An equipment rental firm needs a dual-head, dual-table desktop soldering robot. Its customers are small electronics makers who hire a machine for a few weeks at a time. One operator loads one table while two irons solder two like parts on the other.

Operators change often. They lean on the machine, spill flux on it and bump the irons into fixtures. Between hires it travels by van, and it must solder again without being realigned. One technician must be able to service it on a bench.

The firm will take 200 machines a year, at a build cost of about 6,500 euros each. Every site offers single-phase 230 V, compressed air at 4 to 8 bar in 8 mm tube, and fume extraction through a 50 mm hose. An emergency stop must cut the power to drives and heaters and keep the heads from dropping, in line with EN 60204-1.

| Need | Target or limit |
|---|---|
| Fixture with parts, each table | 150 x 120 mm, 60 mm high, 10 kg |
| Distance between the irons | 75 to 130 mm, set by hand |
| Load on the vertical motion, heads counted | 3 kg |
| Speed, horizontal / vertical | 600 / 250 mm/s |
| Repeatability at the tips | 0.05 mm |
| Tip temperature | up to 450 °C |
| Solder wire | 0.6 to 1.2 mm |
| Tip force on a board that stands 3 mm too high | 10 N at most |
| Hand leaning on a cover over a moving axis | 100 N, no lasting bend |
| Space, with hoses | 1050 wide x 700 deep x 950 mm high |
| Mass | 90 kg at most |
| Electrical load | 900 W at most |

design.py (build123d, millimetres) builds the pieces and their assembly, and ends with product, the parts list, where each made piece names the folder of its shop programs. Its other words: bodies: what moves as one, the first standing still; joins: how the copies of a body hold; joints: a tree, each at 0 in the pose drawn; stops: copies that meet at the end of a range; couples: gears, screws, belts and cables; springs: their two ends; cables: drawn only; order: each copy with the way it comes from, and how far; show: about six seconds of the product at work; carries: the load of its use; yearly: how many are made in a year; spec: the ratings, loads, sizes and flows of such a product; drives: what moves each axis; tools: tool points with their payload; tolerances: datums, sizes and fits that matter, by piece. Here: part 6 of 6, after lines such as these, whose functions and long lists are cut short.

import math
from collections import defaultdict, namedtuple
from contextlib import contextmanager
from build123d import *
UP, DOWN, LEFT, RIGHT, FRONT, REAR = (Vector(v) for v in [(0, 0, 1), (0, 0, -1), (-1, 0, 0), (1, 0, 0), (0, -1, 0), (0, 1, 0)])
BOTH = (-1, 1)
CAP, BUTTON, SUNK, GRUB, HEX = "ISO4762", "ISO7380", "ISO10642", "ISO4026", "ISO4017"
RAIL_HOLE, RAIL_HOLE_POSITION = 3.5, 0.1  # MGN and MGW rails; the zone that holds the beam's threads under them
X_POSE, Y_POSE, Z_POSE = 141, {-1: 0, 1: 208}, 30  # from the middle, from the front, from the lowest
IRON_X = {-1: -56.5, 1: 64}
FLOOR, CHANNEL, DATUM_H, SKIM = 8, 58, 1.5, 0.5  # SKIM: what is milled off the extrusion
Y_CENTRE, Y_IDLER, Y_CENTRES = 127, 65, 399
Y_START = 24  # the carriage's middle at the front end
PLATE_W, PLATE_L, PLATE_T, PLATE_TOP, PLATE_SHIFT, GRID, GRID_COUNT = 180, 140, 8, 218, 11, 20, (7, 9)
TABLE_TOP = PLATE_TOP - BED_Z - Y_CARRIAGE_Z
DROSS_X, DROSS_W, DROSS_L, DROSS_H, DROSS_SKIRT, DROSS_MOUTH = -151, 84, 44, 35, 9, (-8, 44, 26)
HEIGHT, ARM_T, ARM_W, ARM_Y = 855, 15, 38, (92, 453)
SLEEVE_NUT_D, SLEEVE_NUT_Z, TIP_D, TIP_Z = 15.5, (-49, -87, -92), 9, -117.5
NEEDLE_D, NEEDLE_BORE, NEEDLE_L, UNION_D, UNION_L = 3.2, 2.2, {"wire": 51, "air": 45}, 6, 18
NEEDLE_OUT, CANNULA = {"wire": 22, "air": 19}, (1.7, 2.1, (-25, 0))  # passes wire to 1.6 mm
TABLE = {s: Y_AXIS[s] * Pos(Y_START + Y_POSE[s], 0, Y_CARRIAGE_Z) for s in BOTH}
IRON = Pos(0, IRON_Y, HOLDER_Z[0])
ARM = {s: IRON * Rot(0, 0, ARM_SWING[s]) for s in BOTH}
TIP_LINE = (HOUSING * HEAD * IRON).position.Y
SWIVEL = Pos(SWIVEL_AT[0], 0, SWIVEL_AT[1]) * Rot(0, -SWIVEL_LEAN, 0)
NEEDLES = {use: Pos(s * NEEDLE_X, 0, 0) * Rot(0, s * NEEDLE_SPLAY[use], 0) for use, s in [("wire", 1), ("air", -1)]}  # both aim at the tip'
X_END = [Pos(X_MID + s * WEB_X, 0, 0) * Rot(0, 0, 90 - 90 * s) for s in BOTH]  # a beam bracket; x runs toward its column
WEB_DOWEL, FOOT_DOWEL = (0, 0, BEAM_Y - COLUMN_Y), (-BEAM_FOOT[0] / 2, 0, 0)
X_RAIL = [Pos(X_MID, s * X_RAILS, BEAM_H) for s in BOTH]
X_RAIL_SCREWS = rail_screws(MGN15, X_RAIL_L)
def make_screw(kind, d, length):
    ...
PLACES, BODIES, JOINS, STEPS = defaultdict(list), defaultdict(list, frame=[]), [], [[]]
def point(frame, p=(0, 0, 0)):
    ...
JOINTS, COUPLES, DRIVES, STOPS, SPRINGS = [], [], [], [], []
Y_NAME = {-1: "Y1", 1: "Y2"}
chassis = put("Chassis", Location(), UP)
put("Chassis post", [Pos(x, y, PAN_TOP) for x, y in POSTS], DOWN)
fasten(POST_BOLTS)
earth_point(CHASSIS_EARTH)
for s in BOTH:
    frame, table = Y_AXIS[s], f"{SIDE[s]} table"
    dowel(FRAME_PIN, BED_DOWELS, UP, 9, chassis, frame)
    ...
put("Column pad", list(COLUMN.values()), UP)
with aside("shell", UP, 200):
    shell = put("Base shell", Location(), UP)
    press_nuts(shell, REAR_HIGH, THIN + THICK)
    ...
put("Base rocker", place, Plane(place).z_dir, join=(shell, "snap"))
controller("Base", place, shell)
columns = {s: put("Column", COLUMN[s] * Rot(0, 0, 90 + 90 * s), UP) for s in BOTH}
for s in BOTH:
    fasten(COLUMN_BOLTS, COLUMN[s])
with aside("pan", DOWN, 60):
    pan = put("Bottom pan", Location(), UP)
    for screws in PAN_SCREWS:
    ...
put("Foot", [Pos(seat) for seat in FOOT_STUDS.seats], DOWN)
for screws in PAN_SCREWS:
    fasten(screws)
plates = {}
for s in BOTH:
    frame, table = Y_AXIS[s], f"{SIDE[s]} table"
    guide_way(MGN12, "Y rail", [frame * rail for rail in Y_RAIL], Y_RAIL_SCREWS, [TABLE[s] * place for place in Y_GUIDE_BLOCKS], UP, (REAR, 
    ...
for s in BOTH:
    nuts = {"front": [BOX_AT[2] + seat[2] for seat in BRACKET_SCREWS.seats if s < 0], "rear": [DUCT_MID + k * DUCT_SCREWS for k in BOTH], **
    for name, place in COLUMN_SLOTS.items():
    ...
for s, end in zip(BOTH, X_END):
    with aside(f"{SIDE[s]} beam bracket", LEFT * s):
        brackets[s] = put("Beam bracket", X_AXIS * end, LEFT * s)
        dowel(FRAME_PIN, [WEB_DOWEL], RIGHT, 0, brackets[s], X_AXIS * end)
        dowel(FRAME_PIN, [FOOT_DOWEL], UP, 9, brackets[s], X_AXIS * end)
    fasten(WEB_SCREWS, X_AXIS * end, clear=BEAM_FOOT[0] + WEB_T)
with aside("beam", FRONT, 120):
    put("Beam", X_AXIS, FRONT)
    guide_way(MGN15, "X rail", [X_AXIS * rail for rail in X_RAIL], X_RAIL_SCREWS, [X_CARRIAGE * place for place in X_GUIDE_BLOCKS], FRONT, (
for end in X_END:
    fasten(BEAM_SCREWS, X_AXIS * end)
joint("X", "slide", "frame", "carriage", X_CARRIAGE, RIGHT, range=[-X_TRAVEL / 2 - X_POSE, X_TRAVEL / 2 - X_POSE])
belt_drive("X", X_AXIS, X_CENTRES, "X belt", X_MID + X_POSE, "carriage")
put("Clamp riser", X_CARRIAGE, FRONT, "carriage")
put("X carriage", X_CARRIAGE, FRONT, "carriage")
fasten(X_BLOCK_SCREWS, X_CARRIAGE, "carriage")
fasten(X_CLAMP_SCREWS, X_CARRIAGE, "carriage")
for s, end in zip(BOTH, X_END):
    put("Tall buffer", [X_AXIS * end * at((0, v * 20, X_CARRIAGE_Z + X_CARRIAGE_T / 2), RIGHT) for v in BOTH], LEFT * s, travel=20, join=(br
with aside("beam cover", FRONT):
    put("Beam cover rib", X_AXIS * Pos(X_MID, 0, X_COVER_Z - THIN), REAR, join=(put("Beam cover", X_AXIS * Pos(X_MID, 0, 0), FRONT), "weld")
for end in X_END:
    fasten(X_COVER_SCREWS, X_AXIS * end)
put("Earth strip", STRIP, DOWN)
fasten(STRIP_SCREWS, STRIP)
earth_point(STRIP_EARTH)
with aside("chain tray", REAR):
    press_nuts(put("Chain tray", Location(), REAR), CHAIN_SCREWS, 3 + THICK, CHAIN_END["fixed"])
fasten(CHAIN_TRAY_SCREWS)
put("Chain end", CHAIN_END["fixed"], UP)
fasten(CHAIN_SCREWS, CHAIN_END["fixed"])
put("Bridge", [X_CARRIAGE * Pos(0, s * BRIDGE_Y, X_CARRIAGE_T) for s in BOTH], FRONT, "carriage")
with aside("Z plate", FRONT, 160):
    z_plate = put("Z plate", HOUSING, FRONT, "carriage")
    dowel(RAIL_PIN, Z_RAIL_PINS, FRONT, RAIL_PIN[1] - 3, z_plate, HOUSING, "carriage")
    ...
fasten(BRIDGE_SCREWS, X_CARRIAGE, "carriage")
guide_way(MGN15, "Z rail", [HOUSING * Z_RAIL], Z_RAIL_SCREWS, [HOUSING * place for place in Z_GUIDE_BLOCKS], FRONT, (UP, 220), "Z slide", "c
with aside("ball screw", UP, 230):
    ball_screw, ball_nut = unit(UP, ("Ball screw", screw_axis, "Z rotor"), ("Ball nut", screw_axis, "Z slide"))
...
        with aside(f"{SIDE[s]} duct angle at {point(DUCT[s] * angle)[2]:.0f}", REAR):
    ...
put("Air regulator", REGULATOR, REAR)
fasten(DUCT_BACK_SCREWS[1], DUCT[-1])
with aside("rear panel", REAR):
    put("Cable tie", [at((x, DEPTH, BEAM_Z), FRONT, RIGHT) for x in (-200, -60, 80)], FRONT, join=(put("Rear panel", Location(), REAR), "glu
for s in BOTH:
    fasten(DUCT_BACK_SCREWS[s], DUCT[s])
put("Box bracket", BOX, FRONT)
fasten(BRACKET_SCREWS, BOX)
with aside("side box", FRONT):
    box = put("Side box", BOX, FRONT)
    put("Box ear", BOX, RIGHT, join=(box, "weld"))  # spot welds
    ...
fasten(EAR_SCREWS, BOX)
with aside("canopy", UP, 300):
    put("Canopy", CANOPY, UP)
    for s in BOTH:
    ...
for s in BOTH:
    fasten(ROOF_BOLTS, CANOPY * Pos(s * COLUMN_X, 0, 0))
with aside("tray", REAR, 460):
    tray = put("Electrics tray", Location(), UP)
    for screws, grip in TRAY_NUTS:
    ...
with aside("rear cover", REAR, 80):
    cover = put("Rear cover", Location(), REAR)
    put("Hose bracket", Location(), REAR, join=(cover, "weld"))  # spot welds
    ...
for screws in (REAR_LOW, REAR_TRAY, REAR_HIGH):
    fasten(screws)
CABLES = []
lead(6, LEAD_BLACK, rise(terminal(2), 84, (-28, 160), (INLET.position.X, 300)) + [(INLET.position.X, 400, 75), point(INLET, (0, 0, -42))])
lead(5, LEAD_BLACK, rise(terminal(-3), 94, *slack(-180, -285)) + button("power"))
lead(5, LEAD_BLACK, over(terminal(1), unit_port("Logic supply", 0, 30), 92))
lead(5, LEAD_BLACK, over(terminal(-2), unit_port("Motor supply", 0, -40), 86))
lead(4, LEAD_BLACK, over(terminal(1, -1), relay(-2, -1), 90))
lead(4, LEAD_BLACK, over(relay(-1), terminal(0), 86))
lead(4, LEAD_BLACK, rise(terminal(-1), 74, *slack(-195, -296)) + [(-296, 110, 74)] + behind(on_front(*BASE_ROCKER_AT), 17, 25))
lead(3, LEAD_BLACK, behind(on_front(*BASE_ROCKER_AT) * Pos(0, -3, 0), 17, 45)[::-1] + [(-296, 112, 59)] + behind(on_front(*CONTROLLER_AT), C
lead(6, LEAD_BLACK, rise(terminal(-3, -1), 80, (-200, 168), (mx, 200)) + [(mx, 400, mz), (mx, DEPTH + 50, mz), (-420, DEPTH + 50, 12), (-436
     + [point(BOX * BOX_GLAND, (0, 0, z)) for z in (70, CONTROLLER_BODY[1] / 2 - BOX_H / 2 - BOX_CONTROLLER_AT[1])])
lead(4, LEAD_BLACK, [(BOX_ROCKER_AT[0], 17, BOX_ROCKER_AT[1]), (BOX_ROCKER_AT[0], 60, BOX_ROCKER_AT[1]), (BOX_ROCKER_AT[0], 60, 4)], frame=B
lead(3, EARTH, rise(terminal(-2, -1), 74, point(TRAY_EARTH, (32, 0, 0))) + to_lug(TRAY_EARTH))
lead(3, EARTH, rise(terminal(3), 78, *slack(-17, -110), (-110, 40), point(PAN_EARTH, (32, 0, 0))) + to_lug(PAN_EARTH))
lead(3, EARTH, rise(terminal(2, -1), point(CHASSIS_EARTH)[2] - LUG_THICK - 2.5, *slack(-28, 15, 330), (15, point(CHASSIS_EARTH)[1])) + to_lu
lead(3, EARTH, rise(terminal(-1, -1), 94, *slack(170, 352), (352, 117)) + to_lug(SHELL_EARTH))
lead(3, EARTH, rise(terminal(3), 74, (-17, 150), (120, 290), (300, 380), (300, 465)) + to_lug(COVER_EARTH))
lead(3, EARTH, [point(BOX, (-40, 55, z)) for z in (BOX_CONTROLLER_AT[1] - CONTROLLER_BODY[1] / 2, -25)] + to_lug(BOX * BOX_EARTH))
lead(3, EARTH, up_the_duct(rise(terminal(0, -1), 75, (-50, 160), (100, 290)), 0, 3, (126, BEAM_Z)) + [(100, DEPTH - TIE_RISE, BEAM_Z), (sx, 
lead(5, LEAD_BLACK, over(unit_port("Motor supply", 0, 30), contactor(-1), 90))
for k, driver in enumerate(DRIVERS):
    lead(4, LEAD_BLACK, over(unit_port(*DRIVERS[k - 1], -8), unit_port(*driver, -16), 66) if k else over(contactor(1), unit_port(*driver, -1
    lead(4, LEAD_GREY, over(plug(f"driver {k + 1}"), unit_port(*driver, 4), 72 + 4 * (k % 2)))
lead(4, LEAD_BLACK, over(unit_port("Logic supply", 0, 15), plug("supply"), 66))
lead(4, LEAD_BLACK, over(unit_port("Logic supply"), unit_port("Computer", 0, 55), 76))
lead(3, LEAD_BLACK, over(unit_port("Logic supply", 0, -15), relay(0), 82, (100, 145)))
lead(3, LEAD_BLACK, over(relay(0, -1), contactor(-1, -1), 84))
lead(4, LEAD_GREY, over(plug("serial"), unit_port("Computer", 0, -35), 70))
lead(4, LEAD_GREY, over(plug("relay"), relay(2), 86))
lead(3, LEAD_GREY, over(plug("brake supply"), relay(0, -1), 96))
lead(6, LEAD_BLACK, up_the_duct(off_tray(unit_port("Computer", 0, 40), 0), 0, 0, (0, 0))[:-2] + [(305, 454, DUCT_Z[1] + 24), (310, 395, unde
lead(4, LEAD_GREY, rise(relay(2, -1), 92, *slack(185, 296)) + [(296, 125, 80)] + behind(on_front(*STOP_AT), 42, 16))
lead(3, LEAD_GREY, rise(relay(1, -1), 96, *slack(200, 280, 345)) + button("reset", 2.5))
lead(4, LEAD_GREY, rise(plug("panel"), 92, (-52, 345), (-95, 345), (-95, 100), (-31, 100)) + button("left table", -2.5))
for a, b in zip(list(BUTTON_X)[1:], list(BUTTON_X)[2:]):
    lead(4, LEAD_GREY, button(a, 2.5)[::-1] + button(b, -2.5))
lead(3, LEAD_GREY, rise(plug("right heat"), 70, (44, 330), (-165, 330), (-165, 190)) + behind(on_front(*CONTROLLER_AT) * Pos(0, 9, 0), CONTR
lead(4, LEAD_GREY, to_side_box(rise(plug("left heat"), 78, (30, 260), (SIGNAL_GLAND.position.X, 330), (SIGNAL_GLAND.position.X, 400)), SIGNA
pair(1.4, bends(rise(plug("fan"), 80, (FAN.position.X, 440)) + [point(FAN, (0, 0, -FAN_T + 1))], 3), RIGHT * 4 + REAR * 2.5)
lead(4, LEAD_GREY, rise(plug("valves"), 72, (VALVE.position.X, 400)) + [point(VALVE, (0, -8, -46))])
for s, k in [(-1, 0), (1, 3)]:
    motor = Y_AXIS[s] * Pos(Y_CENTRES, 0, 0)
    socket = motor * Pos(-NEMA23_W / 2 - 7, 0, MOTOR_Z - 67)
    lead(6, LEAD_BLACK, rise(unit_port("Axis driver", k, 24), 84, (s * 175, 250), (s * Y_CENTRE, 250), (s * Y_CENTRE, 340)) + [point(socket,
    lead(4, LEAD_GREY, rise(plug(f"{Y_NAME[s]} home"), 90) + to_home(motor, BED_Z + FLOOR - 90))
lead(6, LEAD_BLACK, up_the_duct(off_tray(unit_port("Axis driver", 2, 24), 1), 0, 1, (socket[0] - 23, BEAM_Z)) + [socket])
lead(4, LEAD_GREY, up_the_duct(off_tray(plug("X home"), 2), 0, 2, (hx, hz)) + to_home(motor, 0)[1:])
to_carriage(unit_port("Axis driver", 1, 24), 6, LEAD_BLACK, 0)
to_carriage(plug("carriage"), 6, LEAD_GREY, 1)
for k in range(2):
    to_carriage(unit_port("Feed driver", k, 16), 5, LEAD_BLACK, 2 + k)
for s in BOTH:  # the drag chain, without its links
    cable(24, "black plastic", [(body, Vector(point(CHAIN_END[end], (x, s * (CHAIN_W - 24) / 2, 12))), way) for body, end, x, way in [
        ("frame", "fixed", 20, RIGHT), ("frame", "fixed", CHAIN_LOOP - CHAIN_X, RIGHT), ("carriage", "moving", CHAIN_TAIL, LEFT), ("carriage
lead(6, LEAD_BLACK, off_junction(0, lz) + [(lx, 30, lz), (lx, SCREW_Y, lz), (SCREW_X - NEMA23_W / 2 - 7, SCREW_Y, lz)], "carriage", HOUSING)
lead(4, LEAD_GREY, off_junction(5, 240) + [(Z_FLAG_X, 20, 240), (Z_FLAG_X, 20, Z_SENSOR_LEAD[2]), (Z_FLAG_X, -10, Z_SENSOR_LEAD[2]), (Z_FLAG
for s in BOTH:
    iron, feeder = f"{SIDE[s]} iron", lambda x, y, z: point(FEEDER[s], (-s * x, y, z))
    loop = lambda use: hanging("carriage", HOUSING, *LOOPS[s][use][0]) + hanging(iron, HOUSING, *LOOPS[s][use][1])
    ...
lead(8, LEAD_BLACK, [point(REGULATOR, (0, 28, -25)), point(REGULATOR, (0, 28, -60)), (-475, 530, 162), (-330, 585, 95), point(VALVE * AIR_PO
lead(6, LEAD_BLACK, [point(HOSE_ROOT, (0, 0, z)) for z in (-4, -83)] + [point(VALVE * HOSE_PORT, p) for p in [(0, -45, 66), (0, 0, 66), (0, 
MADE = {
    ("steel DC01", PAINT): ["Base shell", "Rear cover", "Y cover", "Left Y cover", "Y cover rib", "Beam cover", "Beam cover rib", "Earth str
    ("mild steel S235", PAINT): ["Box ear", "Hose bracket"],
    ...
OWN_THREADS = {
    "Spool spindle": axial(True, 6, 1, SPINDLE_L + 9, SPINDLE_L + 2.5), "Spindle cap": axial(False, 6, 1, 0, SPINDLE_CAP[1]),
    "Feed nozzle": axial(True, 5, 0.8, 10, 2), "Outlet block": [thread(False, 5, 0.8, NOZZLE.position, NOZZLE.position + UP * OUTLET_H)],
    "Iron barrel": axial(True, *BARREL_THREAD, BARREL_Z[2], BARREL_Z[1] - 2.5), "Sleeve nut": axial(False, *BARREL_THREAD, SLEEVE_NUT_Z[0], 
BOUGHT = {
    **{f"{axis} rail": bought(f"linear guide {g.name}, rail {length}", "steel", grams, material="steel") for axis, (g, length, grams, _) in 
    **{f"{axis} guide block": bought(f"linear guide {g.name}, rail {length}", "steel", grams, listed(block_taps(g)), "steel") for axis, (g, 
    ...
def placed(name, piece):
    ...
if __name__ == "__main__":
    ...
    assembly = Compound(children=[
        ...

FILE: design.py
        *placed("Cap screw M8x25", make_screw(CAP, 8, 25)),  # Cap screw M8x25
        *placed("Cap screw M8x55", make_screw(CAP, 8, 55)),  # Cap screw M8x55
        *placed("Button screw M3x4", make_screw(BUTTON, 3, 4)),  # Button screw M3x4
        *placed("Button screw M3x5", make_screw(BUTTON, 3, 5)),  # Button screw M3x5
        *placed("Button screw M3x6", make_screw(BUTTON, 3, 6)),  # Button screw M3x6
        *placed("Button screw M3x8", make_screw(BUTTON, 3, 8)),  # Button screw M3x8
        *placed("Button screw M3x10", make_screw(BUTTON, 3, 10)),  # Button screw M3x10
        *placed("Button screw M4x5", make_screw(BUTTON, 4, 5)),  # Button screw M4x5
        *placed("Button screw M4x6", make_screw(BUTTON, 4, 6)),  # Button screw M4x6
        *placed("Button screw M4x8", make_screw(BUTTON, 4, 8)),  # Button screw M4x8
        *placed("Button screw M4x10", make_screw(BUTTON, 4, 10)),  # Button screw M4x10
        *placed("Button screw M4x12", make_screw(BUTTON, 4, 12)),  # Button screw M4x12
        *placed("Button screw M4x14", make_screw(BUTTON, 4, 14)),  # Button screw M4x14
        *placed("Button screw M4x20", make_screw(BUTTON, 4, 20)),  # Button screw M4x20
        *placed("Button screw M5x12", make_screw(BUTTON, 5, 12)),  # Button screw M5x12
        *placed("Button screw M5x14", make_screw(BUTTON, 5, 14)),  # Button screw M5x14
        *placed("Button screw M5x16", make_screw(BUTTON, 5, 16)),  # Button screw M5x16
        *placed("Button screw M8x30", make_screw(BUTTON, 8, 30)),  # Button screw M8x30
    ])

CLEAN, BOARD_TOP = DROSS_X + DROSS_MOUTH[0] + 8 - X_POSE - IRON_X[-1], 0  # X with the left tip over the dross box; Z with the tips on a board
OVER = {s: {"X": s * Y_CENTRE - X_POSE - sum(IRON_X.values()) / 2, Y_NAME[s]: TIP_LINE - Y_IDLER - Y_START - PLATE_SHIFT - Y_POSE[s]} for s in BOTH}
SHOW = [{"Z": 65}, {"X": CLEAN}, {"Z": -Z_POSE + 2}, {"Z": 65}, OVER[-1], {"Z": BOARD_TOP}, {"left feed": 180, "right feed": -180}, {"Z": 65},
        {**OVER[1], "Y1": 0}, {"Z": BOARD_TOP}, {"left feed": 360, "right feed": -360}, {"Z": 65}, {"X": -300, "Y1": 300, "Y2": -Y_POSE[1]}, {"X": 0, "Y1": 0, "Y2": 0}, {"Z": 0}]

product = {
    "name": "Dual-head desktop soldering robot",
    "yearly": 200,
    "pieces": {**{name: {"folder": name.lower().replace(" ", "_"), "material": material, "finish": finish, **({"threads": OWN_THREADS[name]} if name in OWN_THREADS else {})} for (material, finish), names in MADE.items() for name in names}, **BOUGHT},
    "bodies": dict(BODIES), "joins": JOINS, "joints": JOINTS, "couples": COUPLES, "stops": STOPS, "springs": SPRINGS, "drives": DRIVES, "cables": CABLES, "order": STEPS[0],
    "tools": [{"on": crossbar, "at": point(head * IRON, (0, 0, TIP_Z)), "payload_kg": 3}, *[{"on": plates[s], "at": point(TABLE[s], (PLATE_SHIFT, 0, TABLE_TOP)), "payload_kg": 10} for s in BOTH]],
    "tolerances": {"Beam": {"general": "ISO 2768-mK", "datums": [point(X_RAIL[0]), *[point(end, Vector(FOOT_DOWEL) + UP * FLOOR / 2) for end in X_END]],
                            "features": [{"at": point(rail, (x, 0, -FLOOR / 2)), "position": RAIL_HOLE_POSITION} for rail in X_RAIL for x, _, _ in X_RAIL_SCREWS.seats]}},
    "carries": [{"on": [plates[s]], "newtons": 100} for s in BOTH],
    "show": [{"move": move, "seconds": 0.8 if "X" in move else 0.4} for move in SHOW],
    "spec": {"grams": 78000,
             "size": [None, None, HEIGHT], "volts": 230, "watts": 900, "hot": {"Heater-1": 450, "Heater-2": 450},
             "flows": [{"of": "air", "bar": 8, "bore": 2, **{end: point(HOLDER[s] * ARM[s] * SWIVEL * NEEDLES["air"], (0, 0, NEEDLE_OUT["air"] + z)) for end, z in [("in", 2), ("out", 1 - NEEDLE_L["air"])]}} for s in BOTH],
             "mates": [["Monitor bracket-1", "VESA 100"]]},
}
